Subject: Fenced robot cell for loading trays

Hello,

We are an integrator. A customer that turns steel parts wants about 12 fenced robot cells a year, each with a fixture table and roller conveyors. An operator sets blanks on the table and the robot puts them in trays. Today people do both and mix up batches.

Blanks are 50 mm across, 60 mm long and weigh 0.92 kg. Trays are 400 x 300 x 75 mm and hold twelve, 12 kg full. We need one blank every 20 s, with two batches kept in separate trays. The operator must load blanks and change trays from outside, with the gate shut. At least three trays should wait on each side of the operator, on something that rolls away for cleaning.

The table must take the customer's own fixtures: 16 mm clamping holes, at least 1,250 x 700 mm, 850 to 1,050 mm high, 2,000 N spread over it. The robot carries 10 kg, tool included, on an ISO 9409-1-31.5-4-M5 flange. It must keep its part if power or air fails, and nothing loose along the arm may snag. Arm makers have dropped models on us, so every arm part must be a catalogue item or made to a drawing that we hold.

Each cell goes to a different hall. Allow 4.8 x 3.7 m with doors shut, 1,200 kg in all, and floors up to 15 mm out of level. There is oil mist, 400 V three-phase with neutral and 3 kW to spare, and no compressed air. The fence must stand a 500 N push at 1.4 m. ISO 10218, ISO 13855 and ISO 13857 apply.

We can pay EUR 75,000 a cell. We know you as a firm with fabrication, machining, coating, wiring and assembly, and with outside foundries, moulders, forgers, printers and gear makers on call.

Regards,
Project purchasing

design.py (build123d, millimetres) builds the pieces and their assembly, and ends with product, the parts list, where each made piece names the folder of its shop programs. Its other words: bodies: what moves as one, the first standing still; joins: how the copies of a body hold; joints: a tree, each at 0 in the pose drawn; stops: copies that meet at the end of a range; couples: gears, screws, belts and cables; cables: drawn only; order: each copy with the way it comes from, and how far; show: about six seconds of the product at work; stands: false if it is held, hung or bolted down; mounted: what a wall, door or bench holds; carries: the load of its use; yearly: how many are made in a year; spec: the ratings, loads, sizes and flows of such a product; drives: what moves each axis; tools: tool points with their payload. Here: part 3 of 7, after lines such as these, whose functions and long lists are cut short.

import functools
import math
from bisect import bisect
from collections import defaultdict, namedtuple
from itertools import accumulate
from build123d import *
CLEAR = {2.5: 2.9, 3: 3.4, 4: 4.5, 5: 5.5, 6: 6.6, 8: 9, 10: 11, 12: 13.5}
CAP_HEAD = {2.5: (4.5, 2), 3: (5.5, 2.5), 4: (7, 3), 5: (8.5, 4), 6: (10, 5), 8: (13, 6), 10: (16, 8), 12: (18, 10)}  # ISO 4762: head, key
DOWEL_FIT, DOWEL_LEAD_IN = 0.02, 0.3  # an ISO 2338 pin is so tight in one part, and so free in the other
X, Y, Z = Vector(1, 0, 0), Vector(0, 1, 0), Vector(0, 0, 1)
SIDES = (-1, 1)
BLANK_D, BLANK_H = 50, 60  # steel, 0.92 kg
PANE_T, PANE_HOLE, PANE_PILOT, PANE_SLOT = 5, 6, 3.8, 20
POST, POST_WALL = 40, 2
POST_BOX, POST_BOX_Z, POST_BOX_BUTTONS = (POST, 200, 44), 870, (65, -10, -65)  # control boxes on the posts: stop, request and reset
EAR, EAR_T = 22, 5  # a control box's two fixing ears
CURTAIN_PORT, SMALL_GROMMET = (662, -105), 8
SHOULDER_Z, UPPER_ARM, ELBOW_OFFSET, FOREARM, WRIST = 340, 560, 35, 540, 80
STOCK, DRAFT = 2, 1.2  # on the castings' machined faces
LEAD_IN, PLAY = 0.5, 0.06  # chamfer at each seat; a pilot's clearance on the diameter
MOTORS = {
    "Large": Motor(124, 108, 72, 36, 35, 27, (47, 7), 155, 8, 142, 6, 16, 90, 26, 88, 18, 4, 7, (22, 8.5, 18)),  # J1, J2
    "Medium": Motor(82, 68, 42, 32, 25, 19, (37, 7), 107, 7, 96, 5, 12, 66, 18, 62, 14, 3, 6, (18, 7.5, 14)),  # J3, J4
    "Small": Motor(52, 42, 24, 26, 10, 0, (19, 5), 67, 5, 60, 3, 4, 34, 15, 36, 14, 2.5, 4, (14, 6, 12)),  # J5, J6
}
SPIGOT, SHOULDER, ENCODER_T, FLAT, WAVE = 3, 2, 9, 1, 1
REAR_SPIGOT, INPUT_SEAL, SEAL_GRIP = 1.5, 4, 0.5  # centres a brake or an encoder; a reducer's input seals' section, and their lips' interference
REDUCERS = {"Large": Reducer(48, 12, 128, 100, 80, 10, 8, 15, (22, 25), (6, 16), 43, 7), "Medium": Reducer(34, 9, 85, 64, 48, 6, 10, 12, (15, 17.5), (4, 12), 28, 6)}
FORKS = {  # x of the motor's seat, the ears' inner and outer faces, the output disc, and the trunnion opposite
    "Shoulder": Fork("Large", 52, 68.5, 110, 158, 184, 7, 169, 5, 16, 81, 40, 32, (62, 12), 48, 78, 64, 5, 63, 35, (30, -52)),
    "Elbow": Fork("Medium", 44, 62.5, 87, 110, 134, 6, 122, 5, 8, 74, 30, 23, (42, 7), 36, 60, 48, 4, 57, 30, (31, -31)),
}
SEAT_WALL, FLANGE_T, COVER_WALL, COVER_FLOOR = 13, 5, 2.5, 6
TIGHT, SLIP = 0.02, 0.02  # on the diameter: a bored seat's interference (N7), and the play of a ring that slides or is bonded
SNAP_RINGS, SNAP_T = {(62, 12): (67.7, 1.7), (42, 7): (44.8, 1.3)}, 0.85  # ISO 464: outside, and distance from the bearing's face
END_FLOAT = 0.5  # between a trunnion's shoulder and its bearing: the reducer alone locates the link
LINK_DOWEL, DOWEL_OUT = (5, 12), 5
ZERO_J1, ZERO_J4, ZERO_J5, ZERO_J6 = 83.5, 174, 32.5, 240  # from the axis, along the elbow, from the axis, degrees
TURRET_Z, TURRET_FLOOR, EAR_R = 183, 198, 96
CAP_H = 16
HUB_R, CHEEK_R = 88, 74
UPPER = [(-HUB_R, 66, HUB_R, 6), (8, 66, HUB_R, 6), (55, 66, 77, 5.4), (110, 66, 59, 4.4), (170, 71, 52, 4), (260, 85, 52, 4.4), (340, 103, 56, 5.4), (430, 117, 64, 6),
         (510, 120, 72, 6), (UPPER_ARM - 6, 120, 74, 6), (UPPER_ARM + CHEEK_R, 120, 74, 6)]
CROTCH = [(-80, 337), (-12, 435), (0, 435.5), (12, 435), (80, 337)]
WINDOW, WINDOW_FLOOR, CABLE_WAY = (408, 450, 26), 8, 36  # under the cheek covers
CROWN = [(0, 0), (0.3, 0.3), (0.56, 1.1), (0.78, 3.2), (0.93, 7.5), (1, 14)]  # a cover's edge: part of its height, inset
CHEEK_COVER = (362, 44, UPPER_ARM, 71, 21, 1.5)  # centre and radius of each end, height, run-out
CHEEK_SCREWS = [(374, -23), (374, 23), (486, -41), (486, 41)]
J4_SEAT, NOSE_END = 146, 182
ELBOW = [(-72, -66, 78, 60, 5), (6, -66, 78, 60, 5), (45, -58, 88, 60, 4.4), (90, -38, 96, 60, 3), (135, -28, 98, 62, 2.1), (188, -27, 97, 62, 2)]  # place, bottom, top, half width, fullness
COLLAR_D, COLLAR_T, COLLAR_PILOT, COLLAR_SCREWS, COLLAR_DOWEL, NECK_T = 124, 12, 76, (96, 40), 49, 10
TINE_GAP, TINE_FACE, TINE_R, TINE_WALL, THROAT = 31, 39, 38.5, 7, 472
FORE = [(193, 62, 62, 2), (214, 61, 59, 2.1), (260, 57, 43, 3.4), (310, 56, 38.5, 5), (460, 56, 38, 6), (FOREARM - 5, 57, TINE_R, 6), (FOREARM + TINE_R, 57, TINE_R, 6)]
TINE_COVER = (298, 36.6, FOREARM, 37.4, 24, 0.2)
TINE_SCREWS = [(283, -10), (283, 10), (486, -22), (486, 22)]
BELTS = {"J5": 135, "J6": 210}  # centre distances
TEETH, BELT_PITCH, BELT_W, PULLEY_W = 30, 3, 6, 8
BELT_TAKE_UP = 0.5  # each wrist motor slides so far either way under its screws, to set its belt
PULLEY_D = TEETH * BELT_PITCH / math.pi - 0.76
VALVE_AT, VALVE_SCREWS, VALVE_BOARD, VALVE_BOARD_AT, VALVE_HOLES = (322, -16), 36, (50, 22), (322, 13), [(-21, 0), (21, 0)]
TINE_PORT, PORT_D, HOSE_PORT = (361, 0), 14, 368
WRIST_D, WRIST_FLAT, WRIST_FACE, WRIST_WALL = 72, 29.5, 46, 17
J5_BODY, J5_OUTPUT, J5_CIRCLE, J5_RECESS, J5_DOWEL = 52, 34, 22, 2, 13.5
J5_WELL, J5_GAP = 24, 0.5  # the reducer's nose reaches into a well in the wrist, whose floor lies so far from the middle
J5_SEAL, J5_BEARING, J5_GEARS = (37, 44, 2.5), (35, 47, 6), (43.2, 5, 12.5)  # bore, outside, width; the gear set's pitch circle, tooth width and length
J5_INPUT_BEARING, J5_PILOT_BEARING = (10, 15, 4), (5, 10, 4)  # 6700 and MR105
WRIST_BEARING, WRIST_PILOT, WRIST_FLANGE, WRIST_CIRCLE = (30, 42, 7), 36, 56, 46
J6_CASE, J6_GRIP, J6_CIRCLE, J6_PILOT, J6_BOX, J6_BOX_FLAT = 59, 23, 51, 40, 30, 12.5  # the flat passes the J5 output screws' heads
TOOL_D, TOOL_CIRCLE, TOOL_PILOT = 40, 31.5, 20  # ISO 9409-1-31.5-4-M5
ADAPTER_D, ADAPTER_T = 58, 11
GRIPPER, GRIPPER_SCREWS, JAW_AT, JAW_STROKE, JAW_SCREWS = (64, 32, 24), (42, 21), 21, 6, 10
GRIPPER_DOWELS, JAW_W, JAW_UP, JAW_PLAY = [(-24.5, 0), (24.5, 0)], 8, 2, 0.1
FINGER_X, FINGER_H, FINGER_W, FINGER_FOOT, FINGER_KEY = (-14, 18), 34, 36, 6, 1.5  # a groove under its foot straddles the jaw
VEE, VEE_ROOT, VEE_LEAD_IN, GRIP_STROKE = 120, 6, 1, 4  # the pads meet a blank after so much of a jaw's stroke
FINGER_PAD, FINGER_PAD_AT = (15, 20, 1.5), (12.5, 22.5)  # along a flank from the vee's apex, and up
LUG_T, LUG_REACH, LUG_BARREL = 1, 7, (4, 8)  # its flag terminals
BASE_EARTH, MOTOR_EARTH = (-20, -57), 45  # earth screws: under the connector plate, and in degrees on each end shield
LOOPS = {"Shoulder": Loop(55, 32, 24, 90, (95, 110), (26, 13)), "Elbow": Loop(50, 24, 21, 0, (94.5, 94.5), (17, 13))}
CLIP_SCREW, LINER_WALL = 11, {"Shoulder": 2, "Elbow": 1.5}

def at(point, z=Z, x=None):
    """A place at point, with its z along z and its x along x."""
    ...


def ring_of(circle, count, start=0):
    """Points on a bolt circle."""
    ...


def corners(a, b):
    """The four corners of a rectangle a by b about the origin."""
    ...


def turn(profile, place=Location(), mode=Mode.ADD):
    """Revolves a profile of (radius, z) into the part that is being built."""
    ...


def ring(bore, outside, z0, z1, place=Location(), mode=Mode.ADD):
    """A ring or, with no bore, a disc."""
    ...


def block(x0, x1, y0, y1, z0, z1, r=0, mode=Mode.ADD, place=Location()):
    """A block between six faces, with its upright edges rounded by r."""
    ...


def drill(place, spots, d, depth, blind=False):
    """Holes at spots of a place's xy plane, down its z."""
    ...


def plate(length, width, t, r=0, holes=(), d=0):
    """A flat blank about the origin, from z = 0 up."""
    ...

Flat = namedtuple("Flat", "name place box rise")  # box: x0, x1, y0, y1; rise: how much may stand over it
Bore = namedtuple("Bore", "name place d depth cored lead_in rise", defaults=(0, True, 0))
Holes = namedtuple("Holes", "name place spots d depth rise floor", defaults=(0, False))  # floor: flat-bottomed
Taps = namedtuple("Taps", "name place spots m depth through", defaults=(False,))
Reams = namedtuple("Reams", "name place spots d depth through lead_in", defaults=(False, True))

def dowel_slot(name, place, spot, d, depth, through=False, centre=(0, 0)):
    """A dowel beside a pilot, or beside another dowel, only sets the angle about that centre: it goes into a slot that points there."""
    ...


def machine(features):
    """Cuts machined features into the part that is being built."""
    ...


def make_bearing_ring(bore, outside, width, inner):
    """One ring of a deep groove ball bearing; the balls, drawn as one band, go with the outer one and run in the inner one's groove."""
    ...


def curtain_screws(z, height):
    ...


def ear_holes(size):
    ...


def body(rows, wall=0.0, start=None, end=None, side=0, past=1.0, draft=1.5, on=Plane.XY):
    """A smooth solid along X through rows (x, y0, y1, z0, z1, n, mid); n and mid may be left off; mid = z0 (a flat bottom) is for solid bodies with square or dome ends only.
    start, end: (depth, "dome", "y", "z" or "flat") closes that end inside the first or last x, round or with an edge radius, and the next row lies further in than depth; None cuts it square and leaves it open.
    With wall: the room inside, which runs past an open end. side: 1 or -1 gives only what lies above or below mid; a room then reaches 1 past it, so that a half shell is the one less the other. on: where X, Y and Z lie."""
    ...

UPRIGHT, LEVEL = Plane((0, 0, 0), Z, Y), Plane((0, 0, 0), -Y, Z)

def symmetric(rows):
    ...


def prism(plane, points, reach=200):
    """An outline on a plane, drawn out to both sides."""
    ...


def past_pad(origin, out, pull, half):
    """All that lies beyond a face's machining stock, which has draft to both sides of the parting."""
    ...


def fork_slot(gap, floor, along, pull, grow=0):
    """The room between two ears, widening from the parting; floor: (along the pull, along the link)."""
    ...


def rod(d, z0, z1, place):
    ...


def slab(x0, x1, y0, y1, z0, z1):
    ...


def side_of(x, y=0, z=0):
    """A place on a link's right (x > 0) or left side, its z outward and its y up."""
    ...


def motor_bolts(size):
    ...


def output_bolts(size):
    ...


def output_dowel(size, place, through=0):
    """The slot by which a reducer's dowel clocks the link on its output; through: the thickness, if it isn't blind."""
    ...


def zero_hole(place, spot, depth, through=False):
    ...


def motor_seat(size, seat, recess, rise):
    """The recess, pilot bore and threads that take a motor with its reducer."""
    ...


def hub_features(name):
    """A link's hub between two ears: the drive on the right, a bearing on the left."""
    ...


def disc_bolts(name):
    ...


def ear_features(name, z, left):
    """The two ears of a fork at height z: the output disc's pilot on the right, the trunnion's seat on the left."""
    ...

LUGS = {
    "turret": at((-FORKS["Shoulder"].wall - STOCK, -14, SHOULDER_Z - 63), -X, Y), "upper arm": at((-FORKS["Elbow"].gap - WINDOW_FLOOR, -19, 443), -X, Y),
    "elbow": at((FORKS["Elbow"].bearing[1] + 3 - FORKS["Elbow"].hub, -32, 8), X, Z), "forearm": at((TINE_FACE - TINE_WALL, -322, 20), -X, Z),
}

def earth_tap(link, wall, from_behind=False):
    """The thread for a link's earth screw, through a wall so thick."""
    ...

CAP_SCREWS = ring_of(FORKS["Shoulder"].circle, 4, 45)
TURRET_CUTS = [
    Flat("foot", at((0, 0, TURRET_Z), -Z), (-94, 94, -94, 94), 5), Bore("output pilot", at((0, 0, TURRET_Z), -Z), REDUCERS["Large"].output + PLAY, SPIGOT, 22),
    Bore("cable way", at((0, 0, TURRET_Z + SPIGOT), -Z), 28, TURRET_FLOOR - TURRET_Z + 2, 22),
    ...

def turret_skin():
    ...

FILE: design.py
@functools.cache
def turret_room():
    """The hollow of the saddle, and the way up the left ear to the pocket round its trunnion."""
    f = FORKS["Shoulder"]
    pocket = rod(f.bore - 6, 0, 45, side_of(-f.wall - STOCK, 0, SHOULDER_Z))
    saddle = prism(Plane.YZ, [(-60, TURRET_FLOOR + STOCK), (60, TURRET_FLOOR + STOCK), (60, 205), (27, 230), (-27, 230), (-60, 205)]) & Solid.make_cone(74, 100, 50, Plane.XY.offset(TURRET_FLOOR))
    way = prism(Plane.XZ, [(-40, TURRET_FLOOR + STOCK), (-80, TURRET_FLOOR + STOCK), (-108, 234), (-108, 290), (-f.wall - STOCK, 290), (-f.wall - STOCK, 250), (-76, 237), (-66, 230), (-40, 230)], 22)
    return saddle.solid().fuse(way, pocket).clean()


def make_turret():
    with BuildPart() as turret:
        add(turret_skin())
        add(turret_room(), mode=Mode.SUBTRACT)
        machine(TURRET_CUTS)
    return turret.part


def make_shoulder_cap():
    r = FORKS["Shoulder"].disc / 2
    with BuildPart() as cap:
        for wall, mode in ((0, Mode.ADD), (COVER_WALL, Mode.SUBTRACT)):
            with BuildSketch(Plane.XZ):
                with BuildLine():
                    Polyline((0, CAP_H - wall), (0, 0), (r - wall, 0), (r - wall, 5))
                    RadiusArc((r - wall, 5), (r - 8, 13 - wall), wall - 8)
                    RadiusArc((r - 8, 13 - wall), (0, CAP_H - wall), -((r - 8) ** 2 + 9) / 6)
                make_face()
            revolve(axis=Axis.Z, mode=mode)
        for spot in CAP_SCREWS:
            ring(0, 13, 0, 11.5, Pos(*spot))
        drill(Pos(0, 0, CAP_H), CAP_SCREWS, 8, CAP_H - COVER_FLOOR)
        drill(Pos(0, 0, COVER_FLOOR), CAP_SCREWS, CLEAR[4], COVER_FLOOR)
    return cap.part


# ================================================================ Arm: upper arm, from the J2 axis up
CHEEK = FORKS["Elbow"].ear
UPPER_CUTS = [
    Flat("right cheek", side_of(CHEEK), (-78, 78, 255, 640), 5), Flat("left cheek", side_of(-CHEEK), (-78, 78, 255, 640), 5),
    *hub_features("Shoulder"), *ear_features("Elbow", UPPER_ARM, CHEEK),
    *(Taps("cover screws", side_of(k * CHEEK), [(y, s) for s, y in CHEEK_SCREWS], 4, 8) for k in SIDES), earth_tap("upper arm", WINDOW_FLOOR),
]


@functools.cache
def upper_arm_skin():
    return body(symmetric(UPPER), start=(HUB_R, "y"), end=(CHEEK_R, "y"), on=UPRIGHT).cut(
        *(past_pad((k * CHEEK, 0, 0), X * k, Y, CHEEK_R) for k in SIDES)).cut(fork_slot(FORKS["Elbow"].gap, CROTCH, Z, Y))


def cheek_window(k, x0, x1):
    low, high, r = WINDOW
    return Solid.extrude(Face(Wire([Edge.make_line((k * x0, -r, low), (k * x0, -r, high)), Edge.make_three_point_arc((k * x0, -r, high), (k * x0, 0, high + r), (k * x0, r, high)),
                                    Edge.make_line((k * x0, r, high), (k * x0, r, low)), Edge.make_three_point_arc((k * x0, r, low), (k * x0, 0, low - r), (k * x0, -r, low))])), X * k * (x1 - x0))


@functools.cache
def upper_arm_room():
    """The trunk's hollow from the hub to the crotch, a window in each cheek, and the way up the left one."""
    j2, j3 = FORKS["Shoulder"], FORKS["Elbow"]
    right, left, wide = j2.seat - SEAT_WALL, j2.bearing[1] + 3 - j2.hub, CHEEK - 13
    width = [(left, -90), (right, -90), (right, 80), (62, 103), (wide + 4, 240), (wide + 4, 320), (wide, 335), (wide, 430), (-wide, 430), (-wide, 335), (-wide - 4, 320), (-wide - 4, 240), (-62, 70), (left, 50)]
    trunk = body(symmetric(UPPER), 6, start=(HUB_R, "y"), end=(CHEEK_R, "y"), on=UPRIGHT) & prism(Plane.XZ, width)
    trunk = trunk.solid().cut(prism(Plane.YZ, [(y, s - 11) for y, s in CROTCH] + [(CROTCH[-1][0], 700), (CROTCH[0][0], 700)]))
    pocket = rod(j3.bore - 6, 0, 30, side_of(-j3.wall - STOCK, 0, UPPER_ARM))
    way = slab(-j3.wall - STOCK - 30, -j3.wall - STOCK, -CABLE_WAY / 2, CABLE_WAY / 2, WINDOW[1], UPPER_ARM - 30)
    return trunk.fuse(*(cheek_window(k, j3.gap + WINDOW_FLOOR, j3.wall + STOCK + 30) for k in SIDES), pocket, way).clean()


def make_upper_arm():
    with BuildPart() as arm:
        add(upper_arm_skin())
        add(upper_arm_room(), mode=Mode.SUBTRACT)
        machine(UPPER_CUTS)
    return arm.part


def cover_outline(a, ra, b, rb, z):
    """Two arcs about a and b on the X axis, and their tangents."""
    c = (ra - rb) / (b - a)
    s = math.sqrt(1 - c * c)
    p, q = Vector(a + ra * c, ra * s, z), Vector(b + rb * c, rb * s, z)
    p2, q2 = Vector(p.X, -p.Y, z), Vector(q.X, -q.Y, z)
    return Face(Wire([Edge.make_line(p, q), Edge.make_three_point_arc(q, (b + rb, 0, z), q2), Edge.make_line(q2, p2), Edge.make_three_point_arc(p2, (a - ra, 0, z), p)]))


def side_cover(shape, spots):
    """A crowned shell along X that runs out toward its small end, with a sunk boss at each screw."""
    a, ra, b, rb, height, run_out = shape
    with BuildPart() as cover:
        for wall, mode in ((0, Mode.ADD), (COVER_WALL, Mode.SUBTRACT)):
            loft([cover_outline(a + run_out * inset, ra - wall - inset, b, rb - wall - inset, part * (height - wall)) for part, inset in CROWN], mode=mode)
        for spot in spots:
            ring(0, 12, 0, height - 1.2, Pos(*spot))
        drill(Pos(0, 0, height), spots, 8, height - COVER_FLOOR)
        drill(Pos(0, 0, COVER_FLOOR), spots, CLEAR[4], COVER_FLOOR)
    return cover.part


def make_cheek_cover():
    return side_cover(CHEEK_COVER, CHEEK_SCREWS)


# ================================================================ Arm: elbow, about the J3 axis
def ahead(t, z=0):
    """A place on the forearm's line, its z forward."""
    return at((0, -t, z), -Y)


ELBOW_CUTS = [*hub_features("Elbow"), Flat("nose", ahead(NOSE_END, ELBOW_OFFSET), (-66, 66, -66, 66), 5), *motor_seat("Medium", ahead(J4_SEAT, ELBOW_OFFSET), FORKS["Elbow"].bore, NOSE_END - J4_SEAT),
              zero_hole(side_of(COLLAR_D / 2 + LEAD_IN, -ZERO_J4, ELBOW_OFFSET), (0, 0), 8, True), earth_tap("elbow", ELBOW[0][3] + LUGS["elbow"].position.X, True)]
ELBOW_ROWS = [(t, low, high, -w, w, n, 0) for t, low, high, w, n in ELBOW]
SIDEWAYS = Plane((0, 0, 0), -Y, -X)


@functools.cache
def elbow_skin():
    return body(ELBOW_ROWS, start=(-ELBOW[0][0], "z"), on=SIDEWAYS).cut(past_pad((0, -NOSE_END, 0), -Y, X, 62))

@functools.cache
def elbow_room():
    f = FORKS["Elbow"]
    right, left, front = f.seat - SEAT_WALL, f.bearing[1] + 3 - f.hub, SEAT_WALL - J4_SEAT
    plan = [(left, 80), (right, 80), (right, -58), (60, -80), (60, front), (-60, front), (-60, -55), (left, -36)]
    return (body(ELBOW_ROWS, 6, start=(-ELBOW[0][0], "z"), on=SIDEWAYS) & prism(Plane.XY, plan)).solid()


def make_elbow():
    with BuildPart() as elbow:
        add(elbow_skin())
        add(elbow_room(), mode=Mode.SUBTRACT)
        machine(ELBOW_CUTS)
    return elbow.part


# ================================================================ Arm: forearm, about the J4 axis from the plane of J3
J4_FACE = J4_SEAT + MOTORS["Medium"].flange_t + REDUCERS["Medium"].height
NECK = J4_FACE + COLLAR_T
J5_BOLTS = ring_of(MOTORS["Small"].circle, 6)


def tine(k, t=0, z=0):
    return side_of(k * TINE_FACE, -t, z)


def wrist_motor_seat(k, axis):
    seat, small = tine(k, FOREARM - BELTS[axis]), MOTORS["Small"]
    return [Bore(f"{axis} motor pilot", seat, small.body + 2 * BELT_TAKE_UP, TINE_WALL + 3, small.body - 6), Taps(f"{axis} motor screws", seat, motor_bolts("Small"), small.m, TINE_WALL, True)]


FORE_CUTS = [
    Flat("neck", at((0, -NECK, 0), Y), (-66, 66, -66, 66), 5), Bore("collar pilot", at((0, -NECK, 0), Y), COLLAR_PILOT, NECK_T - 3, 56), Bore("cable way", at((0, -NECK, 0), Y), 62, NECK_T + 1, 56, False),
    Holes("collar screws", at((0, -NECK, 0), Y), corners(*COLLAR_SCREWS), CLEAR[5], NECK_T + 1), dowel_slot("collar dowel", at((0, -NECK, 0), Y), (0, -COLLAR_DOWEL), LINK_DOWEL[0], DOWEL_OUT + 1),
    zero_hole(tine(-1, FOREARM), (ZERO_J5, 0), TINE_FACE - TINE_GAP, True),
    Flat("right side", tine(1), (-585, -NECK - NECK_T, -52, 52), 24), Flat("left side", tine(-1), (NECK + NECK_T, 585, -52, 52), 24),
    *wrist_motor_seat(1, "J5"), *wrist_motor_seat(-1, "J6"),
    Bore("J5 reducer pilot", tine(1, FOREARM), J5_BODY, TINE_FACE - TINE_GAP + 1, J5_BODY - 6), Taps("J5 reducer screws", tine(1, FOREARM), J5_BOLTS, 3, TINE_FACE - TINE_GAP, True),
    Bore("trunnion pilot", tine(-1, FOREARM), WRIST_PILOT, TINE_FACE - TINE_GAP + 1, WRIST_PILOT - 6), Taps("trunnion screws", tine(-1, FOREARM), ring_of(WRIST_CIRCLE, 4), 4, TINE_FACE - TINE_GAP, True),
    *(Taps("cover screws", tine(k), [(-k * t, z) for t, z in TINE_SCREWS], 4, TINE_WALL + 1, True) for k in SIDES),
    Taps("valve screws", tine(1, *VALVE_AT), [(k * VALVE_SCREWS / 2, 0) for k in SIDES], 3, TINE_WALL, True), Taps("board spacers", tine(1, *VALVE_BOARD_AT), VALVE_HOLES, 3, TINE_WALL, True),
    Holes("cable port", tine(1, *TINE_PORT), [(0, 0)], PORT_D, TINE_WALL + 1), Holes("hose port", Pos(0, -HOSE_PORT, TINE_R), [(0, 0)], SMALL_GROMMET, 9), earth_tap("forearm", TINE_WALL, True),
]


@functools.cache
def forearm_skin():
    neck = prism(Plane.YZ, [(-NECK - NECK_T - STOCK - 1.5, 0), (-NECK - NECK_T - STOCK + 0.6, 100), (0, 100), (0, -100), (-NECK - NECK_T - STOCK + 0.6, -100)])
    sides = [past_pad((k * TINE_FACE, 0, 0), X * k, Z, TINE_R).cut(neck) for k in SIDES]
    throat = [(-100, THROAT - 12), (-15, THROAT - 0.5), (0, THROAT), (15, THROAT - 0.5), (100, THROAT - 12)]
    return body(symmetric(FORE), end=(TINE_R, "y"), on=LEVEL).cut(*sides).cut(past_pad((0, -NECK, 0), Y, Z, 62)).cut(fork_slot(TINE_GAP, throat, -Y, Z))


@functools.cache
def forearm_room():
    inside = TINE_FACE - TINE_WALL
    return (body(symmetric(FORE), 6, end=(TINE_R, "y"), on=LEVEL) & slab(-inside, inside, 11 - THROAT, -NECK - NECK_T, -70, 70)).solid()


def make_forearm():
    with BuildPart() as forearm:
        add(forearm_skin())
        add(forearm_room(), mode=Mode.SUBTRACT)
        machine(FORE_CUTS)
    return forearm.part


def make_forearm_cover():
    return side_cover(TINE_COVER, TINE_SCREWS)


def collar_profile():
    r, hole, pilot = REDUCERS["Medium"].output / 2 + PLAY / 2, REDUCERS["Medium"].pipe[1] / 2, COLLAR_PILOT / 2 - PLAY / 2
    c, top = LEAD_IN, COLLAR_T + SPIGOT
    return [(hole, 0), (r, 0), (r, c - SPIGOT), (r + c, -SPIGOT), (COLLAR_D / 2 - 1, -SPIGOT), (COLLAR_D / 2, 1 - SPIGOT), (COLLAR_D / 2, COLLAR_T), (pilot, COLLAR_T),
            (pilot, top - c), (pilot - c, top), (pilot - 6, top), (pilot - 6, COLLAR_T), (hole + 1, COLLAR_T), (hole, COLLAR_T - 1)]


COLLAR_CUTS = [Holes("output screws", Pos(0, 0, COLLAR_T), output_bolts("Medium"), CLEAR[6], COLLAR_T), Taps("forearm screws", Pos(0, 0, COLLAR_T), corners(*COLLAR_SCREWS), 5, COLLAR_T + SPIGOT, True),
               output_dowel("Medium", Pos(0, 0, COLLAR_T), COLLAR_T), Reams("forearm dowel", Pos(0, 0, COLLAR_T), [(0, COLLAR_DOWEL)], LINK_DOWEL[0] - DOWEL_FIT, LINK_DOWEL[1] - DOWEL_OUT + 1),
               zero_hole(side_of(COLLAR_D / 2, 0, (COLLAR_T - SPIGOT) / 2), (0, 0), 8)]


def make_forearm_collar():
    return turned(collar_profile(), COLLAR_CUTS)


def turned(profile, features=()):
    with BuildPart() as piece:
        turn(profile)
        machine(features)
    return piece.part


# ================================================================ Arm: output discs, trunnions and cable pipes
def disc_profile(name):
    """From the reducer's output face up."""
    f, c = FORKS[name], LEAD_IN
    r, pilot, top = REDUCERS[f.size].output / 2 + PLAY / 2, f.bore / 2 - PLAY / 2, SHOULDER + f.disc_t
    return [(10, 0), (r, 0), (r, c - SPIGOT), (r + c, -SPIGOT), (pilot - c, -SPIGOT), (pilot, c - SPIGOT), (pilot, SHOULDER), (f.disc / 2, SHOULDER), (f.disc / 2, top - c), (f.disc / 2 - c, top), (10, top)]


def disc_cuts(name):
    f = FORKS[name]
    top, k = Pos(0, 0, SHOULDER + f.disc_t), REDUCERS[f.size]
    return [Holes("output screws", top, output_bolts(f.size), CLEAR[k.m], SHOULDER + f.disc_t), Holes("ear screws", top, disc_bolts(name), CLEAR[f.m], f.disc_t),
            output_dowel(f.size, top, SHOULDER + f.disc_t), dowel_slot("ear dowel", top, (f.circle / 2, 0), LINK_DOWEL[0], f.disc_t, True),
            *([Taps("cap screws", top, CAP_SCREWS, 4, f.disc_t, True)] if name == "Shoulder" else [])]


def make_output_disc(name):
    return turned(disc_profile(name), disc_cuts(name))


def trunnion_profile(pin, bore, pilot, flange, reach, width, seat=None):
    """The flange's face is z = 0; the pin, ground to slide in its bearing, starts reach below it, and the flange may hold a bearing of its own."""
    c, r, p, b = LEAD_IN, (pin - SLIP) / 2, pilot / 2 - PLAY / 2, bore / 2
    inside = [(seat[0] / 2 + c, FLANGE_T), (seat[0] / 2, FLANGE_T - c), (seat[0] / 2, FLANGE_T - seat[1]), (b, FLANGE_T - seat[1])] if seat else [(b + 2, FLANGE_T), (b, FLANGE_T - 2)]
    return [(b, 1 - reach - width), (b + 1, -reach - width), (r - c, -reach - width), (r, c - reach - width), (r, -reach), (r + 1.5, -reach), (r + 1.5, 1 - reach),
            (p - c, 1 - reach), (p, 1 + c - reach), (p, 0), (flange / 2, 0), (flange / 2, FLANGE_T - c), (flange / 2 - c, FLANGE_T), *inside]


def proud(bearing):
    """How far a bearing stands out of the hub that its snap ring stops on."""
    return SNAP_RINGS[bearing][1] + SNAP_T


TRUNNIONS = {name: (trunnion_profile(f.pin, f.pin_bore, f.pilot, f.flange, f.wall - f.hub - proud(f.bearing) - END_FLOAT, f.bearing[1] + 2 * END_FLOAT), f.pin_circle, f.pin_m) for name, f in FORKS.items()}
TRUNNIONS["Wrist"] = (trunnion_profile(WRIST_BEARING[0], 14, WRIST_PILOT, WRIST_FLANGE, TINE_FACE - WRIST_FLAT - END_FLOAT, WRIST_BEARING[2] + END_FLOAT,
                                       (MOTORS["Small"].bearing[0] + SLIP, MOTORS["Small"].bearing[1])), WRIST_CIRCLE, 4)


def trunnion_cuts(name):
    _, circle, m = TRUNNIONS[name]
    return [Holes("flange screws", Pos(0, 0, FLANGE_T), ring_of(circle, 4), CLEAR[m], FLANGE_T)]


def make_trunnion(name):
    return turned(TRUNNIONS[name][0], trunnion_cuts(name))


def make_trunnion_liner(name):
    """It keeps the harness off the steel; z = 0 is the trunnion's outer face."""
    f = FORKS[name]
    r, b, end = f.pin_bore / 2, f.pin_bore / 2 - LINER_WALL[name], -f.liner
    return turned([(b, end + 1), (b + 0.5, end), (r - LEAD_IN, end), (r, end + LEAD_IN), (r, 0), (r + 3, 0), (r + 3, 2), (b + 1.5, 2), (b, 0.5)])


def make_cable_clip(name):
    """A saddle whose strap holds the flat bundle; the strap stands at the origin, across x."""
    (w, t), height = LOOPS[name].clip, LOOPS[name].x[0] - FORKS[name].wall - STOCK
    with BuildPart() as clip:
        block(-3, CLIP_SCREW + 5, -6, 6, 0, 2, 2)
        block(-2.5, 2.5, -5, 5, 0, height)
        for grow, mode in ((2, Mode.ADD), (0, Mode.SUBTRACT)):
            with BuildSketch(Plane.YZ):
                with Locations((0, height)):
                    RectangleRounded(w + grow, t + grow, 3 + grow / 2)
            extrude(amount=2.5, both=True, mode=mode)
        drill(Pos(0, 0, 2), [(CLIP_SCREW, 0)], CLEAR[4], 2)
    return clip.part


def pipe_profile(size):
    """Its flange lies in the reducer's output face, z = 0, and it reaches through the motor."""
    k = REDUCERS[size]
    b, r, end = k.pipe[0] / 2, k.pipe[1] / 2, motor_z(size).rear - k.height - 3
    return [(b, end + 0.5), (b + 0.5, end), (r - 0.3, end), (r, end + 0.3), (r, -SPIGOT), (r + 5, -SPIGOT), (r + 5, 0), (b + 1, 0), (b, -1)]


def make_cable_pipe(size):
    return turned(pipe_profile(size))


# ================================================================ Motors: the flange's front face is z = 0, the body behind it
MotorZ = namedtuple("MotorZ", "front stator stator_end housing bearing shield brake rear")


def motor_z(size):
    """The rear faces of front bearing, stator's shoulder, stator, housing, rear bearing, shield, brake and encoder."""
    k = MOTORS[size]
    front = -SPIGOT - SHOULDER - k.bearing[1]
    housing = front - SHOULDER - k.stack - SPIGOT - 1
    bearing = housing + SPIGOT - k.bearing[1]
    shield = bearing - WAVE - SHOULDER
    return MotorZ(front, front - SHOULDER, front - SHOULDER - k.stack, housing, bearing, shield, shield - k.brake_t, shield - k.brake_t - ENCODER_T)


def shield_bolts(size):
    return ring_of((MOTORS[size].body + MOTORS[size].stator) / 2, 3, 30)


def earth_bolt(size):
    """A screw of its own holds the earth terminal, through the shield into the housing. Its seat and thread, and the flange's seat on the link, are masked from the anodising."""
    return ring_of((MOTORS[size].body + MOTORS[size].stator) / 2, 1, MOTOR_EARTH)


def brake_bolts(size):
    return ring_of(MOTORS[size].brake - 8, 3, 30)


def encoder_bolts(size):
    return ring_of(MOTORS[size].brake - 8, 2)


def lead_way(size):
    """Where the stator's lead passes the shield, to the socket."""
    k = MOTORS[size]
    return (0, k.brake / 2 + 1 - k.lead / 2)


def from_rear(z):
    return Pos(0, 0, z) * Rot(0, 180, 0)


def housing_profile(size):
    k, z, c = MOTORS[size], motor_z(size), LEAD_IN
    r, seat, bearing, pilot = k.body / 2 - PLAY / 2, k.stator / 2 + 0.02, (k.bearing[0] + SLIP) / 2, k.pilot / 2
    return [(bearing - 2, -SPIGOT), (bearing - 2, -SPIGOT - SHOULDER), (bearing, -SPIGOT - SHOULDER), (bearing, z.front + c), (bearing + c, z.front), (seat - 2, z.front), (seat - 2, z.stator),
            (seat, z.stator), (seat, z.housing + c), (seat + c, z.housing), (r - c, z.housing), (r, z.housing + c), (r, -k.flange_t), (k.flange / 2, -k.flange_t),
            (k.flange / 2, -c), (k.flange / 2 - c, 0), (pilot + c, 0), (pilot, -c), (pilot, -SPIGOT)]


def housing_cuts(size):
    k = MOTORS[size]
    return [Holes("flange screws", Location(), motor_bolts(size), k.m + 2 * BELT_TAKE_UP if size == "Small" else CLEAR[k.m], k.flange_t),
            Taps("shield and earth screws", from_rear(motor_z(size).housing), shield_bolts(size) + earth_bolt(size), k.screw, 2.5 * k.screw + 1)]


def make_motor_housing(size):
    return turned(housing_profile(size), housing_cuts(size))


def shield_profile(size):
    k, z, c = MOTORS[size], motor_z(size), LEAD_IN
    r, pilot, bearing, top = k.body / 2 - 0.1, k.stator / 2 - 0.01, (k.bearing[0] + SLIP) / 2, z.housing + SPIGOT
    return [(bearing - 2, z.shield + c), (bearing - 2 + c, z.shield), (r - c, z.shield), (r, z.shield + c), (r, z.housing), (pilot, z.housing), (pilot, top - c), (pilot - c, top),
            (bearing + c, top), (bearing, top - c), (bearing, z.bearing - WAVE), (bearing - 2, z.bearing - WAVE)]


def shield_cuts(size):
    k, z = MOTORS[size], motor_z(size)
    rear, t = from_rear(z.shield), z.housing - z.shield
    return [Holes("shield and earth screws", rear, shield_bolts(size) + earth_bolt(size), CLEAR[k.screw], t), Taps("brake screws", rear, brake_bolts(size), k.screw, t + SPIGOT, True),
            Holes("lead hole", rear, [lead_way(size)], k.lead, t + SPIGOT)]


def make_end_shield(size):
    return turned(shield_profile(size), shield_cuts(size))


def rotor_seat(size):
    return MOTORS[size].shaft + (3 if MOTORS[size].bore else 2.5)


def shaft_profile(size):
    """The journals are ground 0.01 tight in their bearings (k5); the ends beyond them are 0.04 under."""
    k, z, c = MOTORS[size], motor_z(size), LEAD_IN
    b, journal, end, seat, tail = k.bore / 2, k.shaft / 2 + 0.005, k.shaft / 2 - 0.02, rotor_seat(size) / 2 - 0.02, z.rear + 2
    rear = z.housing + SPIGOT
    return [(b, tail), (end - c, tail), (end, tail + c), (end, z.bearing - 1), (journal, z.bearing - 0.5), (journal, rear), (seat, rear), (seat, z.front), (journal, z.front),
            (journal, 0.5 - SPIGOT - SHOULDER), (end, 1 - SPIGOT - SHOULDER), (end, k.nose - c), (end - c, k.nose), (b, k.nose)]


def flat_at(d, z0, z1):
    """A drive flat on a shaft of diameter d, toward +x."""
    return Flat("drive flat", at((d / 2 - FLAT, 0, 0), X, Z), (z0, z1, -d / 2, d / 2), 2 * FLAT)


def shaft_cuts(size):
    k, z = MOTORS[size], motor_z(size)
    return [flat_at(k.shaft, 0, k.nose + 1), flat_at(k.shaft, z.rear, z.shield - 1)]


def make_motor_shaft(size):
    return turned(shaft_profile(size), shaft_cuts(size))


def d_bore(d, z0, z1, place=Location()):
    """A bore with one flat, for a shaft with a drive flat."""
    add(rod(d, z0, z1, Location()).cut(slab(d / 2 - FLAT + 0.02, d, -d, d, z0 - 1, z1 + 1)).moved(place), mode=Mode.SUBTRACT)


def make_stator(size):
    k, z = MOTORS[size], motor_z(size)
    with BuildPart() as stator:
        ring(k.air_gap, k.stator, z.stator_end, z.stator)
        with BuildSketch(Plane.XY.offset(z.stator_end)):  # the gaps between twelve coils
            with PolarLocations((k.air_gap + k.stator) / 4 - 3, 12, 15):
                Rectangle((k.stator - k.air_gap) / 2, 1.5)
        extrude(amount=k.stack, mode=Mode.SUBTRACT)
    return stator.part


def make_rotor(size):
    k, z = MOTORS[size], motor_z(size)
    with BuildPart() as rotor:
        ring(rotor_seat(size), k.air_gap - 1, z.stator_end + 3, z.stator - 3)
    return rotor.part


def rear_unit(size, z0, z1, disc_z, seat):
    """The body of a brake or an encoder round the room for its disc, with the spigot that centres it in a bore of diameter seat."""
    k, r, top = MOTORS[size], seat / 2 - SLIP / 2, z1 + REAR_SPIGOT
    ring(k.shaft + 1, k.brake, z0, z1)
    turn([(k.shaft / 2 + 0.5, z1), (r, z1), (r, top - 0.3), (r - 0.3, top), (k.shaft / 2 + 0.5, top)])
    ring(0, k.brake - 13, disc_z[0] - 0.2, disc_z[1] + 0.2, mode=Mode.SUBTRACT)


def brake_disc_z(size):
    return motor_z(size).shield - 6, motor_z(size).shield - 2


def code_disc_z(size):
    return motor_z(size).rear + 3, motor_z(size).rear + 7


def make_brake(size):
    """Steel on the end shield, by three screws of its own."""
    k, z = MOTORS[size], motor_z(size)
    with BuildPart() as brake:
        rear_unit(size, z.brake, z.shield, brake_disc_z(size), k.bearing[0] + SLIP - 4)
        ring(0, k.shaft + 5, z.brake, z.brake + REAR_SPIGOT + 0.5, mode=Mode.SUBTRACT)
        drill(from_rear(z.brake), brake_bolts(size), CLEAR[k.screw], k.brake_t)
        drill(from_rear(z.brake), brake_bolts(size), 9, k.screw + 0.5)
        drill(from_rear(z.brake), encoder_bolts(size), k.screw, 7)
        block(-k.lead / 2, k.lead / 2, lead_way(size)[1] - k.lead / 2, k.stator, z.brake, z.shield, 0, Mode.SUBTRACT)
    return brake.part


def make_encoder(size):
    k, z = MOTORS[size], motor_z(size)
    with BuildPart() as encoder:
        rear_unit(size, z.rear, z.brake, code_disc_z(size), k.shaft + 5)
        drill(from_rear(z.rear), encoder_bolts(size), CLEAR[k.screw], ENCODER_T)
    return encoder.part


def plug_y(size):
    return MOTORS[size].brake / 2 + 0.2 + MOTORS[size].plug[1] / 2


def make_motor_plug(size):
    """Socket and mated plug as one, simplified. They lie beside the brake, inside the body's diameter, so a motor is plugged first and then passes its pilot bore;
    the tongue takes the stator's, brake's and encoder's leads."""
    k, z = MOTORS[size], motor_z(size)
    w, t, length = k.plug
    with BuildPart() as plug:
        block(-w / 2, w / 2, plug_y(size) - t / 2, plug_y(size) + t / 2, z.shield - length, z.shield, 1)
        block(0.1 - k.lead / 2, k.lead / 2 - 0.1, lead_way(size)[1] - k.lead / 2 + 0.1, plug_y(size) - t / 2, z.brake, z.shield)
    return plug.part


def motor_lug_end(size):
    """Where the wire leaves a motor's earth terminal."""
    return Vector(2.4, 0, 0.4) * MOTORS[size].screw


def make_motor_lug(size):
    m, end = MOTORS[size].screw, motor_lug_end(size)
    with BuildPart() as lug:
        ring(m + 0.2, CAP_HEAD[m][0] + 0.3, 0, LUG_T / 2)
        block(m / 2 + 0.5, end.X, -m / 4, m / 4, 0, LUG_T / 2)
        ring(0, 2 * end.Z - 0.2, -end.X / 2, 0, at(end, X))
    return lug.part


def make_shaft_disc(size, heights):
    k = MOTORS[size]
    with BuildPart() as disc:
        ring(0, k.brake - 14, *heights(size))
        d_bore(k.shaft, *heights(size))
    return disc.part


BEARINGS = {(47, 7): "6807", (62, 12): "6908", (42, 7): "6806", (37, 7): "6805", (19, 5): "6800"}


def make_ringed_race(name):
    """The outer ring of a hub's bearing, with its snap ring."""
    f = FORKS[name]
    d, width = f.bearing
    with BuildPart() as race:
        add(make_bearing_ring(f.pin, d, width, False))
        ring(d - 1, SNAP_RINGS[f.bearing][0], width - proud(f.bearing), width - proud(f.bearing) + SNAP_T)
    return race.part


def make_wave_spring(size):
    """It preloads a motor's two bearings; a plain ring of its fitted height."""
    d = MOTORS[size].bearing[0]
    with BuildPart() as spring:
        ring(d - 4, d - 0.6, 0, WAVE)
    return spring.part


# ================================================================ Reducers: z = 0 meets the motor's flange
GEARING = {  # pieces' name, size, ratio, what is bought, grams of case, bearing, output and input
    "J1": ("Shoulder", "Large", 115, "cycloidal reducer 155, hollow, sealed, 115:1, 340 N m, 850 N m peak", (1450, 560, 2050, 110)),
    "J3": ("Elbow", "Medium", 101, "cycloidal reducer 107, sealed, 101:1, 120 N m, 245 N m peak", (510, 110, 560, 60)),
    "J4": ("Roll", "Medium", 50, "strain wave reducer 25, hollow, sealed, 50:1, 50 N m, 125 N m peak", (480, 110, 430, 60)),
}
GEARING["J2"] = GEARING["J1"]
# The wrist's two are catalogue gear sets in cases that their maker builds to this arm's drawing, as for all small robots
J5_UNIT = "strain wave reducer, flat size 17 set in a sealed case made to order, 28 long, crossed-roller output, input shaft on two bearings, 100:1, 27 N m mean, 37 N m peak"
J6_UNIT = "strain wave reducer, size 14 set behind a 1:1 mitre pair in a case made to order, 50:1, 10 N m mean, 23 N m peak"


def make_reducer_case(size):
    k, r = MOTORS[size], REDUCERS[size]
    hole, pilot, inside = k.shaft / 2 + 5 + INPUT_SEAL, k.pilot / 2 - 0.02, r.case / 2 - 4
    with BuildPart() as case:
        turn([(hole, 0.5 - SPIGOT), (pilot - LEAD_IN, 0.5 - SPIGOT), (pilot, 1 - SPIGOT), (pilot, 0), (k.flange / 2, 0), (k.flange / 2, r.flange_t), (r.case / 2, r.flange_t),
              (r.case / 2, r.height - 4), (inside, r.height - 4), (inside, 2), (hole, 2)])
        drill(Pos(0, 0, r.flange_t), motor_bolts(size), CLEAR[k.m], r.flange_t)
    return case.part


def race_z(size):
    return REDUCERS[size].height * 0.45, REDUCERS[size].height - 9


def make_main_bearing(size):
    r = REDUCERS[size]
    with BuildPart() as bearing:
        ring(r.output + 0.1, r.case - 8, *race_z(size))
    return bearing.part


def make_lip_seal(size):
    r = REDUCERS[size]
    a, b, top = r.output / 2, r.case / 2 - 4, r.height - 4
    with BuildPart() as seal:
        turn([(a, top - 4), (a + 1.5, top - 4), (a + 2.5, top - 1.5), (b - 1.5, top - 1.5), (b - 1.5, top - 5), (b, top - 5), (b, top), (a + 1, top)])
    return seal.part


def make_input_seal(size):
    """One in the case and one in the output run on the input hub: they keep the grease out of the motor and of the hollow centre."""
    a = MOTORS[size].shaft / 2 + 5
    b, top = a + INPUT_SEAL, INPUT_SEAL
    with BuildPart() as seal:
        turn([(a - SEAL_GRIP, 0.5), (a + 1, 0.5), (a + 1.6, top - 1), (b - 1, top - 1), (b - 1, 0), (b, 0), (b, top), (a + 0.6, top)])
    return seal.part


def make_reducer_output(size):
    """The output flange with the gear set that it carries, whose teeth aren't drawn."""
    k, r = MOTORS[size], REDUCERS[size]
    cavity, hole, gears = k.shaft / 2 + 5 + INPUT_SEAL, r.pipe[1] / 2 + 0.05, r.case / 2 - 4.5
    with BuildPart() as output:
        turn([(cavity, 2.5), (gears, 2.5), (gears, race_z(size)[0] - 0.1), (r.output / 2, race_z(size)[0] - 0.1), (r.output / 2, r.height - LEAD_IN), (r.output / 2 - LEAD_IN, r.height),
              (hole + 5, r.height), (hole + 5, r.height - SPIGOT), (hole, r.height - SPIGOT), (hole, k.nose + 1), (cavity, k.nose + 1)])
        drill(Pos(0, 0, r.height), output_bolts(size), r.m, r.depth)
        drill(Pos(0, 0, r.height), [(r.dowel_r, 0)], r.dowel[0] + DOWEL_FIT, r.dowel[1] - r.dowel_out)
    return output.part


def make_reducer_input(size):
    k = MOTORS[size]
    with BuildPart() as hub:
        ring(0, k.shaft + 10, 0.5 - SPIGOT, k.nose)
        ring(0, k.shaft + 1, 0.5 - SPIGOT, 1, mode=Mode.SUBTRACT)
        d_bore(k.shaft, 1, k.nose)
    return hub.part


# The J5 reducer: z = 0 is the tine's outer face. From the output face up lie pilot, seal, crossed rollers, gear set, and the cover with the input bearing
J5_FACE, J5_NOSE = J5_WELL - J5_RECESS - TINE_FACE, J5_WELL + J5_GAP - TINE_FACE
J5_RACE, J5_CUP, J5_MOUTH, J5_COVER, J5_TOP = accumulate((J5_NOSE + J5_SEAL[2], J5_BEARING[2], J5_GEARS[2], J5_GAP, J5_INPUT_BEARING[2]))
J5_PILOT = J5_CUP + 1 - J5_PILOT_BEARING[2]
PULLEY_Z = {"J5": J5_TOP + 1, "J6": FLANGE_T + 1}


def make_pitch_reducer_case():
    """With the circular spline and the cover."""
    k, r, boss, spline = MOTORS["Small"], J5_BODY / 2 - 0.02, J5_BODY / 2 + 0.5, J5_GEARS[0] / 2 + 0.1
    seal, race, shaft, teeth = J5_SEAL[1] / 2, J5_BEARING[1] / 2, J5_INPUT_BEARING[1] / 2, J5_MOUTH - J5_GEARS[1]
    with BuildPart() as case:
        turn([(seal, J5_NOSE), (r - 1, J5_NOSE), (r, J5_NOSE + 1), (r, 0), (k.flange / 2, 0), (k.flange / 2, k.flange_t), (boss, k.flange_t), (boss, J5_TOP), (shaft, J5_TOP), (shaft, J5_COVER),
              (spline, J5_COVER), (spline, teeth), (spline + 1, teeth), (spline + 1, J5_CUP), (race, J5_CUP), (race, J5_RACE), (seal, J5_RACE)])
        drill(Pos(0, 0, k.flange_t), J5_BOLTS, CLEAR[3], k.flange_t)
    return case.part


def make_pitch_reducer_output():
    """The hub, whose threads lie inside seal and bearing, and the flexspline on it."""
    r, seal, race, cup, pilot = (size / 2 for size in (J5_OUTPUT, J5_SEAL[0], J5_BEARING[0], J5_GEARS[0], J5_PILOT_BEARING[1]))
    with BuildPart() as output:
        turn([(0, J5_FACE), (r - LEAD_IN, J5_FACE), (r, J5_FACE + LEAD_IN), (r, J5_NOSE), (seal, J5_NOSE), (seal, J5_RACE - 0.05), (race, J5_RACE - 0.05), (race, J5_CUP + 0.05), (cup, J5_CUP + 0.05),
              (cup, J5_MOUTH), (cup - 1, J5_MOUTH), (cup - 1, J5_CUP + 1), (pilot, J5_CUP + 1), (pilot, J5_PILOT), (0, J5_PILOT)])
        drill(from_rear(J5_FACE), ring_of(J5_CIRCLE, 6), 4, 8)
        drill(from_rear(J5_FACE), [(0, J5_DOWEL)], 4 + DOWEL_FIT, 12 - DOWEL_OUT)
    return output.part


def make_pitch_bearing(bore, outside, width):
    """Rings and rolling elements as one."""
    with BuildPart() as bearing:
        ring(bore + 0.05, outside, 0, width)
    return bearing.part


def make_pitch_seal():
    a, b, width = J5_SEAL[0] / 2, J5_SEAL[1] / 2, J5_SEAL[2]
    with BuildPart() as seal:
        turn([(a + 0.6, 0), (b, 0), (b, width), (b - 1, width), (b - 1, 1), (a + 1.4, 1), (a + 0.9, width - 0.4), (a - SEAL_GRIP / 2, width - 0.4)])
    return seal.part


def make_pitch_reducer_input():
    """The wave generator on its shaft, which has a bearing on each side of it."""
    cam, pilot, teeth, end = J5_GEARS[0] / 2 - 1.1, J5_PILOT_BEARING[0] / 2, J5_MOUTH - J5_GEARS[1], PULLEY_Z["J5"] + PULLEY_W
    with BuildPart() as generator:
        turn([(0, J5_PILOT + 0.3), (pilot, J5_PILOT + 0.3), (pilot, J5_CUP + 1.05), (pilot + 1, J5_CUP + 1.05), (pilot + 1, teeth), (cam, teeth), (cam, J5_MOUTH),
              (5.6, J5_MOUTH), (5.6, J5_COVER - 0.05), (4.98, J5_COVER - 0.05), (4.98, end), (0, end)])
        machine([flat_at(10, PULLEY_Z["J5"] - 0.5, end)])
    return generator.part


# The J6 reducer and the wrist: z along J6 from the wrist centre, x along J5
J6_BOLTS, TOOL_BOLTS, TOOL_DOWEL = ring_of(J6_CIRCLE, 6, 30), ring_of(TOOL_CIRCLE, 4, 45), (0, TOOL_CIRCLE / 2)
J6_DOWEL = ring_of(J6_CIRCLE, 1, ZERO_J6)  # it clocks the case on the wrist; the same slot takes the zero pin from the front
BEVEL, FLEXSPLINE = (4, 10), 35.6  # the mitre pair's cones run between these radii


def make_twist_reducer_case():
    face, r, pilot, top = WRIST_FACE, J6_BOX / 2, J6_PILOT / 2 - 0.02, WRIST - 7
    with BuildPart() as case:
        turn([(0, -14), (r, -14), (r, face - 8), (pilot - LEAD_IN, face - 8), (pilot, face - 7.5), (pilot, face), (J6_CASE / 2, face), (J6_CASE / 2, top),
              (15.1, top), (15.1, top - 6), (19, top - 6), (19, face + 2), (BEVEL[1] + 0.1, face + 2), (BEVEL[1] + 0.1, -1), (0, -1)])
        turn([(0, -0.1), (BEVEL[1] + 0.1, -0.1), (BEVEL[1] + 0.1, BEVEL[1] + 1.1), (5.5, BEVEL[1] + 1.1), (5.5, r + 1), (0, r + 1)], at((0, 0, 0), -X), Mode.SUBTRACT)
        block(J6_BOX_FLAT, r, -r, r, -14, r + 1, 0, Mode.SUBTRACT)
        drill(Pos(0, 0, top), J6_BOLTS, CLEAR[3], top - face)
        drill(Pos(0, 0, top), J6_BOLTS, 6, top - face - J6_GRIP)
        machine([dowel_slot("wrist dowel", Pos(0, 0, top), *J6_DOWEL, 4, top - face, True)])
    return case.part


def make_twist_wave_generator():
    """The mitre wheel, its shaft and the cam in the flexspline's mouth."""
    (a, b), cam, mouth = BEVEL, FLEXSPLINE / 2 - 1.1, WRIST_FACE + 2.1
    with BuildPart() as generator:
        turn([(0, a + 0.4), (a, a + 0.4), (b, b + 0.4), (b, b + 6), (4, b + 6), (4, mouth - 6), (b, mouth - 6), (b, mouth), (cam, mouth), (cam, mouth + 6), (0, mouth + 6)])
    return generator.part


def make_tool_flange():
    """The output flange on its flexspline, whose teeth aren't drawn."""
    cup, mouth, floor = FLEXSPLINE / 2, WRIST_FACE + 2.1, WRIST - 13.1
    with BuildPart() as flange:
        turn([(0, floor - 4), (cup - 1, floor - 4), (cup - 1, mouth), (cup, mouth), (cup, floor - 3), (18.9, floor - 3), (18.9, floor), (15, floor), (15, WRIST - 6.5), (TOOL_D / 2, WRIST - 6.5),
              (TOOL_D / 2, WRIST), (TOOL_PILOT / 2, WRIST), (TOOL_PILOT / 2, WRIST - 4), (0, WRIST - 4)])
        drill(Pos(0, 0, WRIST), [*TOOL_BOLTS, TOOL_DOWEL], 5, 6.5)
    return flange.part


def make_twist_reducer_input():
    """The bevel pinion, along its own z."""
    a, b = BEVEL
    with BuildPart() as pinion:
        turn([(0, 0), (a, 0), (a, a), (b, b), (b, b + 1), (0, b + 1)])
        d_bore(10, b - 4, b + 1)
    return pinion.part


TWIST_END, TWIST_BEARING = TINE_FACE + PULLEY_Z["J6"] + PULLEY_W, TINE_FACE + FLANGE_T - MOTORS["Small"].bearing[1]
TWIST_PROFILE = [(0, BEVEL[1] - 4), (4.48, BEVEL[1] - 4), (4.98, BEVEL[1] - 3.5), (4.98, 19), (6.25, 19), (6.25, TWIST_BEARING), (5.005, TWIST_BEARING), (5.005, TINE_FACE + FLANGE_T), (4.98, TINE_FACE + FLANGE_T + 0.5),
                 (4.98, TWIST_END - LEAD_IN), (4.48, TWIST_END), (0, TWIST_END)]
TWIST_CUTS = [flat_at(10, 0, 15), flat_at(10, TINE_FACE + PULLEY_Z["J6"] - 1, TWIST_END + 1)]


def make_twist_shaft():
    return turned(TWIST_PROFILE, TWIST_CUTS)


WRIST_INSIDE = [(J6_PILOT / 2 + LEAD_IN, WRIST_FACE), (J6_PILOT / 2, WRIST_FACE - LEAD_IN), (J6_PILOT / 2, WRIST_FACE - 10), (J6_BOX / 2 + 1, WRIST_FACE - 10), (J6_BOX / 2 + 1, -18), (0, -18)]
WRIST_RIGHT, WRIST_LEFT = at((WRIST_FLAT, 0, 0), X, Z), at((-WRIST_FLAT, 0, 0), -X, Z)
WRIST_WELL = at((J5_WELL, 0, 0), X, Z)
WRIST_SNAP = WRIST_LEFT * Pos(0, 0, -proud(WRIST_BEARING[1:]))  # the bearing's bore is wider than the ring of screw heads behind it
WRIST_CUTS = [
    Taps("J6 reducer screws", Pos(0, 0, WRIST_FACE), J6_BOLTS, 3, 8), Reams("J6 reducer dowel", Pos(0, 0, WRIST_FACE), J6_DOWEL, 4 - DOWEL_FIT, 7),
    Flat("right flat", WRIST_RIGHT, (-25, WRIST_FACE + 5, -24, 24), 7), Bore("well for the J5 reducer", WRIST_WELL, J5_BODY + 2 * J5_GAP, 0, 0, False, WRIST_FLAT - J5_WELL),
    Bore("J5 output pilot", WRIST_WELL, J5_OUTPUT + PLAY, J5_RECESS), Holes("J5 output screws", WRIST_WELL * Pos(0, 0, -J5_RECESS), ring_of(J5_CIRCLE, 6), CLEAR[4], J5_WELL - J5_RECESS - WRIST_WALL + 1),
    dowel_slot("J5 output dowel", WRIST_WELL * Pos(0, 0, -J5_RECESS), (0, -J5_DOWEL), 4, J5_WELL - J5_RECESS - WRIST_WALL, True),
    Flat("left flat", WRIST_LEFT, (-25, WRIST_FACE + 5, -24, 24), 7), Bore("screw gallery", WRIST_LEFT, 33, WRIST_FLAT + WRIST_WALL, 24, False), zero_hole(WRIST_LEFT, (ZERO_J5, 0), 6),
    Bore("snap ring face", WRIST_SNAP, 48, 0, 32, False, proud(WRIST_BEARING[1:])), Bore("bearing seat", WRIST_SNAP, WRIST_BEARING[1] - TIGHT, WRIST_BEARING[2], 32),
]

def make_wrist():
    r = WRIST_D / 2
    with BuildPart() as wrist:
        with BuildSketch(Plane.XZ):
            with BuildLine():
                RadiusArc((0, -r), (r, 0), -r)
                Polyline((r, 0), (r, WRIST_FACE - 14), (WRIST_FLAT, WRIST_FACE), *WRIST_INSIDE, (0, -r))
            make_face()
        revolve(axis=Axis.Z)
        machine(WRIST_CUTS)
    return wrist.part


def make_pulley(rim):
    """rim: how much larger than the teeth its two ends are across."""
    with BuildPart() as pulley:
        with BuildSketch(Plane.XY.offset(0.8)):
            Circle(PULLEY_D / 2)
            with PolarLocations(PULLEY_D / 2 - 0.3, TEETH):
                Circle(0.9, mode=Mode.SUBTRACT)
        extrude(amount=PULLEY_W - 1.6)
        for z in (0, PULLEY_W - 0.8):
            ring(0, PULLEY_D + rim, z, z + 0.8)
        d_bore(10, 0, PULLEY_W)
    return pulley.part


def make_belt(axis):
    """The belt's back; its teeth aren't drawn."""
    with BuildPart() as belt:
        with BuildSketch(Plane.XY.offset((PULLEY_W - BELT_W) / 2)):
            SlotCenterToCenter(BELTS[axis], PULLEY_D + 2.6)
            SlotCenterToCenter(BELTS[axis], PULLEY_D, mode=Mode.SUBTRACT)
        extrude(amount=BELT_W)
    return belt.part


def make_gripper_valve():
    with BuildPart() as valve:
        plate(46, 18, 10, 2, [(k * VALVE_SCREWS / 2, 0) for k in SIDES], CLEAR[3])
    return valve.part


# ================================================================ Gripper: z from the tool flange
ADAPTER_PROFILE = [(0, -SPIGOT), (TOOL_PILOT / 2 - 0.53, -SPIGOT), (TOOL_PILOT / 2 - 0.03, LEAD_IN - SPIGOT), (TOOL_PILOT / 2 - 0.03, 0), (ADAPTER_D / 2, 0), (ADAPTER_D / 2, ADAPTER_T - 1), (ADAPTER_D / 2 - 1, ADAPTER_T), (0, ADAPTER_T)]
ADAPTER_CUTS = [Holes("counterbores", Pos(0, 0, 6), TOOL_BOLTS, 9.5, 0, ADAPTER_T - 6, True), Holes("flange screws", Pos(0, 0, 6), TOOL_BOLTS, CLEAR[5], 6),
                dowel_slot("flange dowel", Pos(0, 0, ADAPTER_T), TOOL_DOWEL, 5, ADAPTER_T, True), Taps("gripper screws", Pos(0, 0, ADAPTER_T), corners(*GRIPPER_SCREWS), 4, ADAPTER_T, True),
                Reams("first gripper dowel", Pos(0, 0, ADAPTER_T), GRIPPER_DOWELS[:1], 4 - DOWEL_FIT, 7), dowel_slot("second gripper dowel", Pos(0, 0, ADAPTER_T), GRIPPER_DOWELS[1], 4, 7, centre=GRIPPER_DOWELS[0]),
                zero_hole(Pos(0, 0, ADAPTER_T), *J6_DOWEL, ADAPTER_T, True)]


def make_tool_adapter():
    return turned(ADAPTER_PROFILE, ADAPTER_CUTS)


def make_gripper_body():
    length, _, h = GRIPPER
    with BuildPart() as gripper:
        plate(*GRIPPER, 3, corners(*GRIPPER_SCREWS), CLEAR[4])
        drill(Pos(0, 0, h), corners(*GRIPPER_SCREWS), 7.5, 8)
        drill(Rot(180, 0, 0), GRIPPER_DOWELS, 4 + DOWEL_FIT, 7)
        block(-length / 2, length / 2, -4.05, 4.05, h - 9, h, 0, Mode.SUBTRACT)
        block(-length / 2, length / 2, -6.05, 6.05, h - 9, h - 4.9, 0, Mode.SUBTRACT)
    return gripper.part


JAW_HOLES = [(-JAW_SCREWS / 2 - 4, 0), (JAW_SCREWS / 2 - 4, 0)]


def make_gripper_jaw():
    with BuildPart() as jaw:
        block(-14, 10, -JAW_W / 2, JAW_W / 2, -9 - JAW_UP, 0)
        block(-14, 10, -6, 6, -9 - JAW_UP, -5 - JAW_UP)
        drill(Location(), JAW_HOLES, 4, 8)
    return jaw.part


# Two vees centre a round blank and hold it square. Their rubber pads (friction 0.7) hold 2 x 100 / sin 60 x 0.7 = 160 N along it:
# parts to 2.5 kg at 3 g with a factor of two. The 10 kg of "payload_kg" is what the flange bears, tool included
FLANK = 90 - VEE / 2
VEE_APEX = (BLANK_D / 2 + FINGER_PAD[2]) / math.cos(math.radians(FLANK)) - JAW_AT + GRIP_STROKE
FINGER_CUTS = [Holes("jaw screws", Pos(0, 0, FINGER_FOOT), JAW_HOLES, CLEAR[4], FINGER_FOOT)]


def vee(grow=0):
    """The room in a finger's vee, in plan."""
    apex, far = VEE_APEX + grow / math.cos(math.radians(FLANK)), 2 * FINGER_W
    with BuildSketch() as room:
        Polygon((apex, 0), *((apex - far * math.tan(math.radians(FLANK)), k * far) for k in (1, -1)), align=None)
        fillet(room.vertices().sort_by(Axis.X)[-1], VEE_ROOT + grow)
    return room.sketch


def make_finger():
    with BuildPart() as finger:
        block(*FINGER_X, -FINGER_W / 2, FINGER_W / 2, -FINGER_KEY, FINGER_H)
        extrude(Pos(0, 0, FINGER_FOOT) * vee(), FINGER_H, dir=Z, mode=Mode.SUBTRACT)
        loft([Pos(0, 0, FINGER_H - VEE_LEAD_IN + grow) * vee(grow) for grow in (0, VEE_LEAD_IN)], ruled=True, mode=Mode.SUBTRACT)
        block(*FINGER_X, -(JAW_W + JAW_PLAY) / 2, (JAW_W + JAW_PLAY) / 2, -FINGER_KEY, 0, 0, Mode.SUBTRACT)
        machine(FINGER_CUTS)
    return finger.part


def make_finger_pad():
    with BuildPart() as pad:
        plate(*FINGER_PAD, 1)
    return pad.part


# ================================================================ Placing
PLACES, BODIES = defaultdict(list), defaultdict(list, frame=[])
JOINS, JOINTS, STOPS, COUPLES, ORDER, MOUNTED, CABLES, DRIVES = [], [], [], [], [], [], [], []


def put(piece, place, body="frame"):
    """Places a copy of a piece on a body, and gives its name."""
    PLACES[piece].append(place)
    BODIES[body].append(f"{piece}-{len(PLACES[piece])}")
    return BODIES[body][-1]


def copies(piece, shape):
    return [place * shape for place in PLACES[piece]]


def join(how, one, *others):
    JOINS.extend([one, other, how] for other in others)


def way_of(place, way=Z):
    """A direction of a place, in the cell's frame."""
    return (place * Pos(way)).position - place.position


def step(names, way=None, travel=60, side=None):
    """A step of assembly: the copies come from way, and before that from the side."""
    names = [names] if isinstance(names, str) else list(names)
    if side is not None:
        return {"put": names, "path": [list(way * travel), list(side)]}
    return {"put": names} if way is None else {"put": names, "from": list(way), "travel": travel}


def group(name, steps, way, travel):
    """Steps that are done aside, and the step that brings the result in."""
    return [{"group": name, "steps": steps}, step("@" + name, way, travel)]


def screws(m, length, place, spots=((0, 0),), body="frame", kind="Screw", side=None, travel=None):
    """The step that drives screws at spots of a place's xy plane, down its z. All go in with thread locker; those at the reducers are class 12.9."""
    return step([put(f"{kind} M{m}x{length}", place * Pos(*spot), body) for spot in spots], way_of(place), travel or length + 2, side)


def bolts(m, length, grip, place, spots=((0, 0),), side=None, nut_side=None, nut_travel=None):
    """The steps for flange bolts through grip, and their nuts; the serrations lock them, and bite through the paint to bond the frames."""
    nuts = [put(f"Flange nut M{m}", place * Pos(*spot, -grip) * Rot(180, 0, 0)) for spot in spots]
    return [screws(m, length, place, spots, kind="Flange bolt", side=side), step(nuts, -way_of(place), nut_travel or length - grip + 2, nut_side)]


def dowels(size, host, place, spots, out, body="frame", how="press"):
    """The step that presses dowels into host at spots of a place's xy plane, until they stand so far out of it. Where no anvil can back the host, they slide in with retaining compound."""
    d, length = size
    pins = [put(f"Dowel {d}x{length}", place * Pos(*spot, out - length), body) for spot in spots]
    join(how, host, *pins)
    return step(pins, way_of(place), length)


def fit_pane(piece, place, spots, outward=1, side=None):
    """The steps for a clear pane whose first face is a place's xy plane; its screws come from the side of outward."""
    out = way_of(place) * outward
    heads = [put("Tapping screw", place * Pos(*spot, PANE_T * (outward > 0)) * Rot(90 - 90 * outward, 0, 0)) for spot in spots]
    return [step(put(piece, place), out, 40, side), step(heads, out, 15)]


def fit_curtain(piece, place, height, wall):
    """The steps for a light curtain on a tube, looking along a place's x."""
    return [step(put(piece, place), way_of(place, X)), screws(5, 12, place * at((-wall, 0, 0), -X, Z), [(z, 0) for z in curtain_screws(0, height)], travel=60)]


def fit_post_box(piece, x, y, out, *buttons):
    """The steps for a control box on the face of a post that looks toward out."""
    back = at(Vector(x, y, POST_BOX_Z) + out * POST / 2, out, Z.cross(out))
    unit = [put(piece, back), *(put(button, back * Pos(0, up, POST_BOX[2])) for button, up in zip(buttons, POST_BOX_BUTTONS))]
    return [step(unit, out), step([put("Tapping screw", back * Pos(*spot, EAR_T)) for spot in ear_holes(POST_BOX)], out, POST_BOX[2] + 50)]


def hinge(name, on, moves, place, **more):
    JOINTS.append({"name": name, "type": "hinge", "on": on, "moves": moves, "at": list(place.position), "axis": list(way_of(place)), **more})
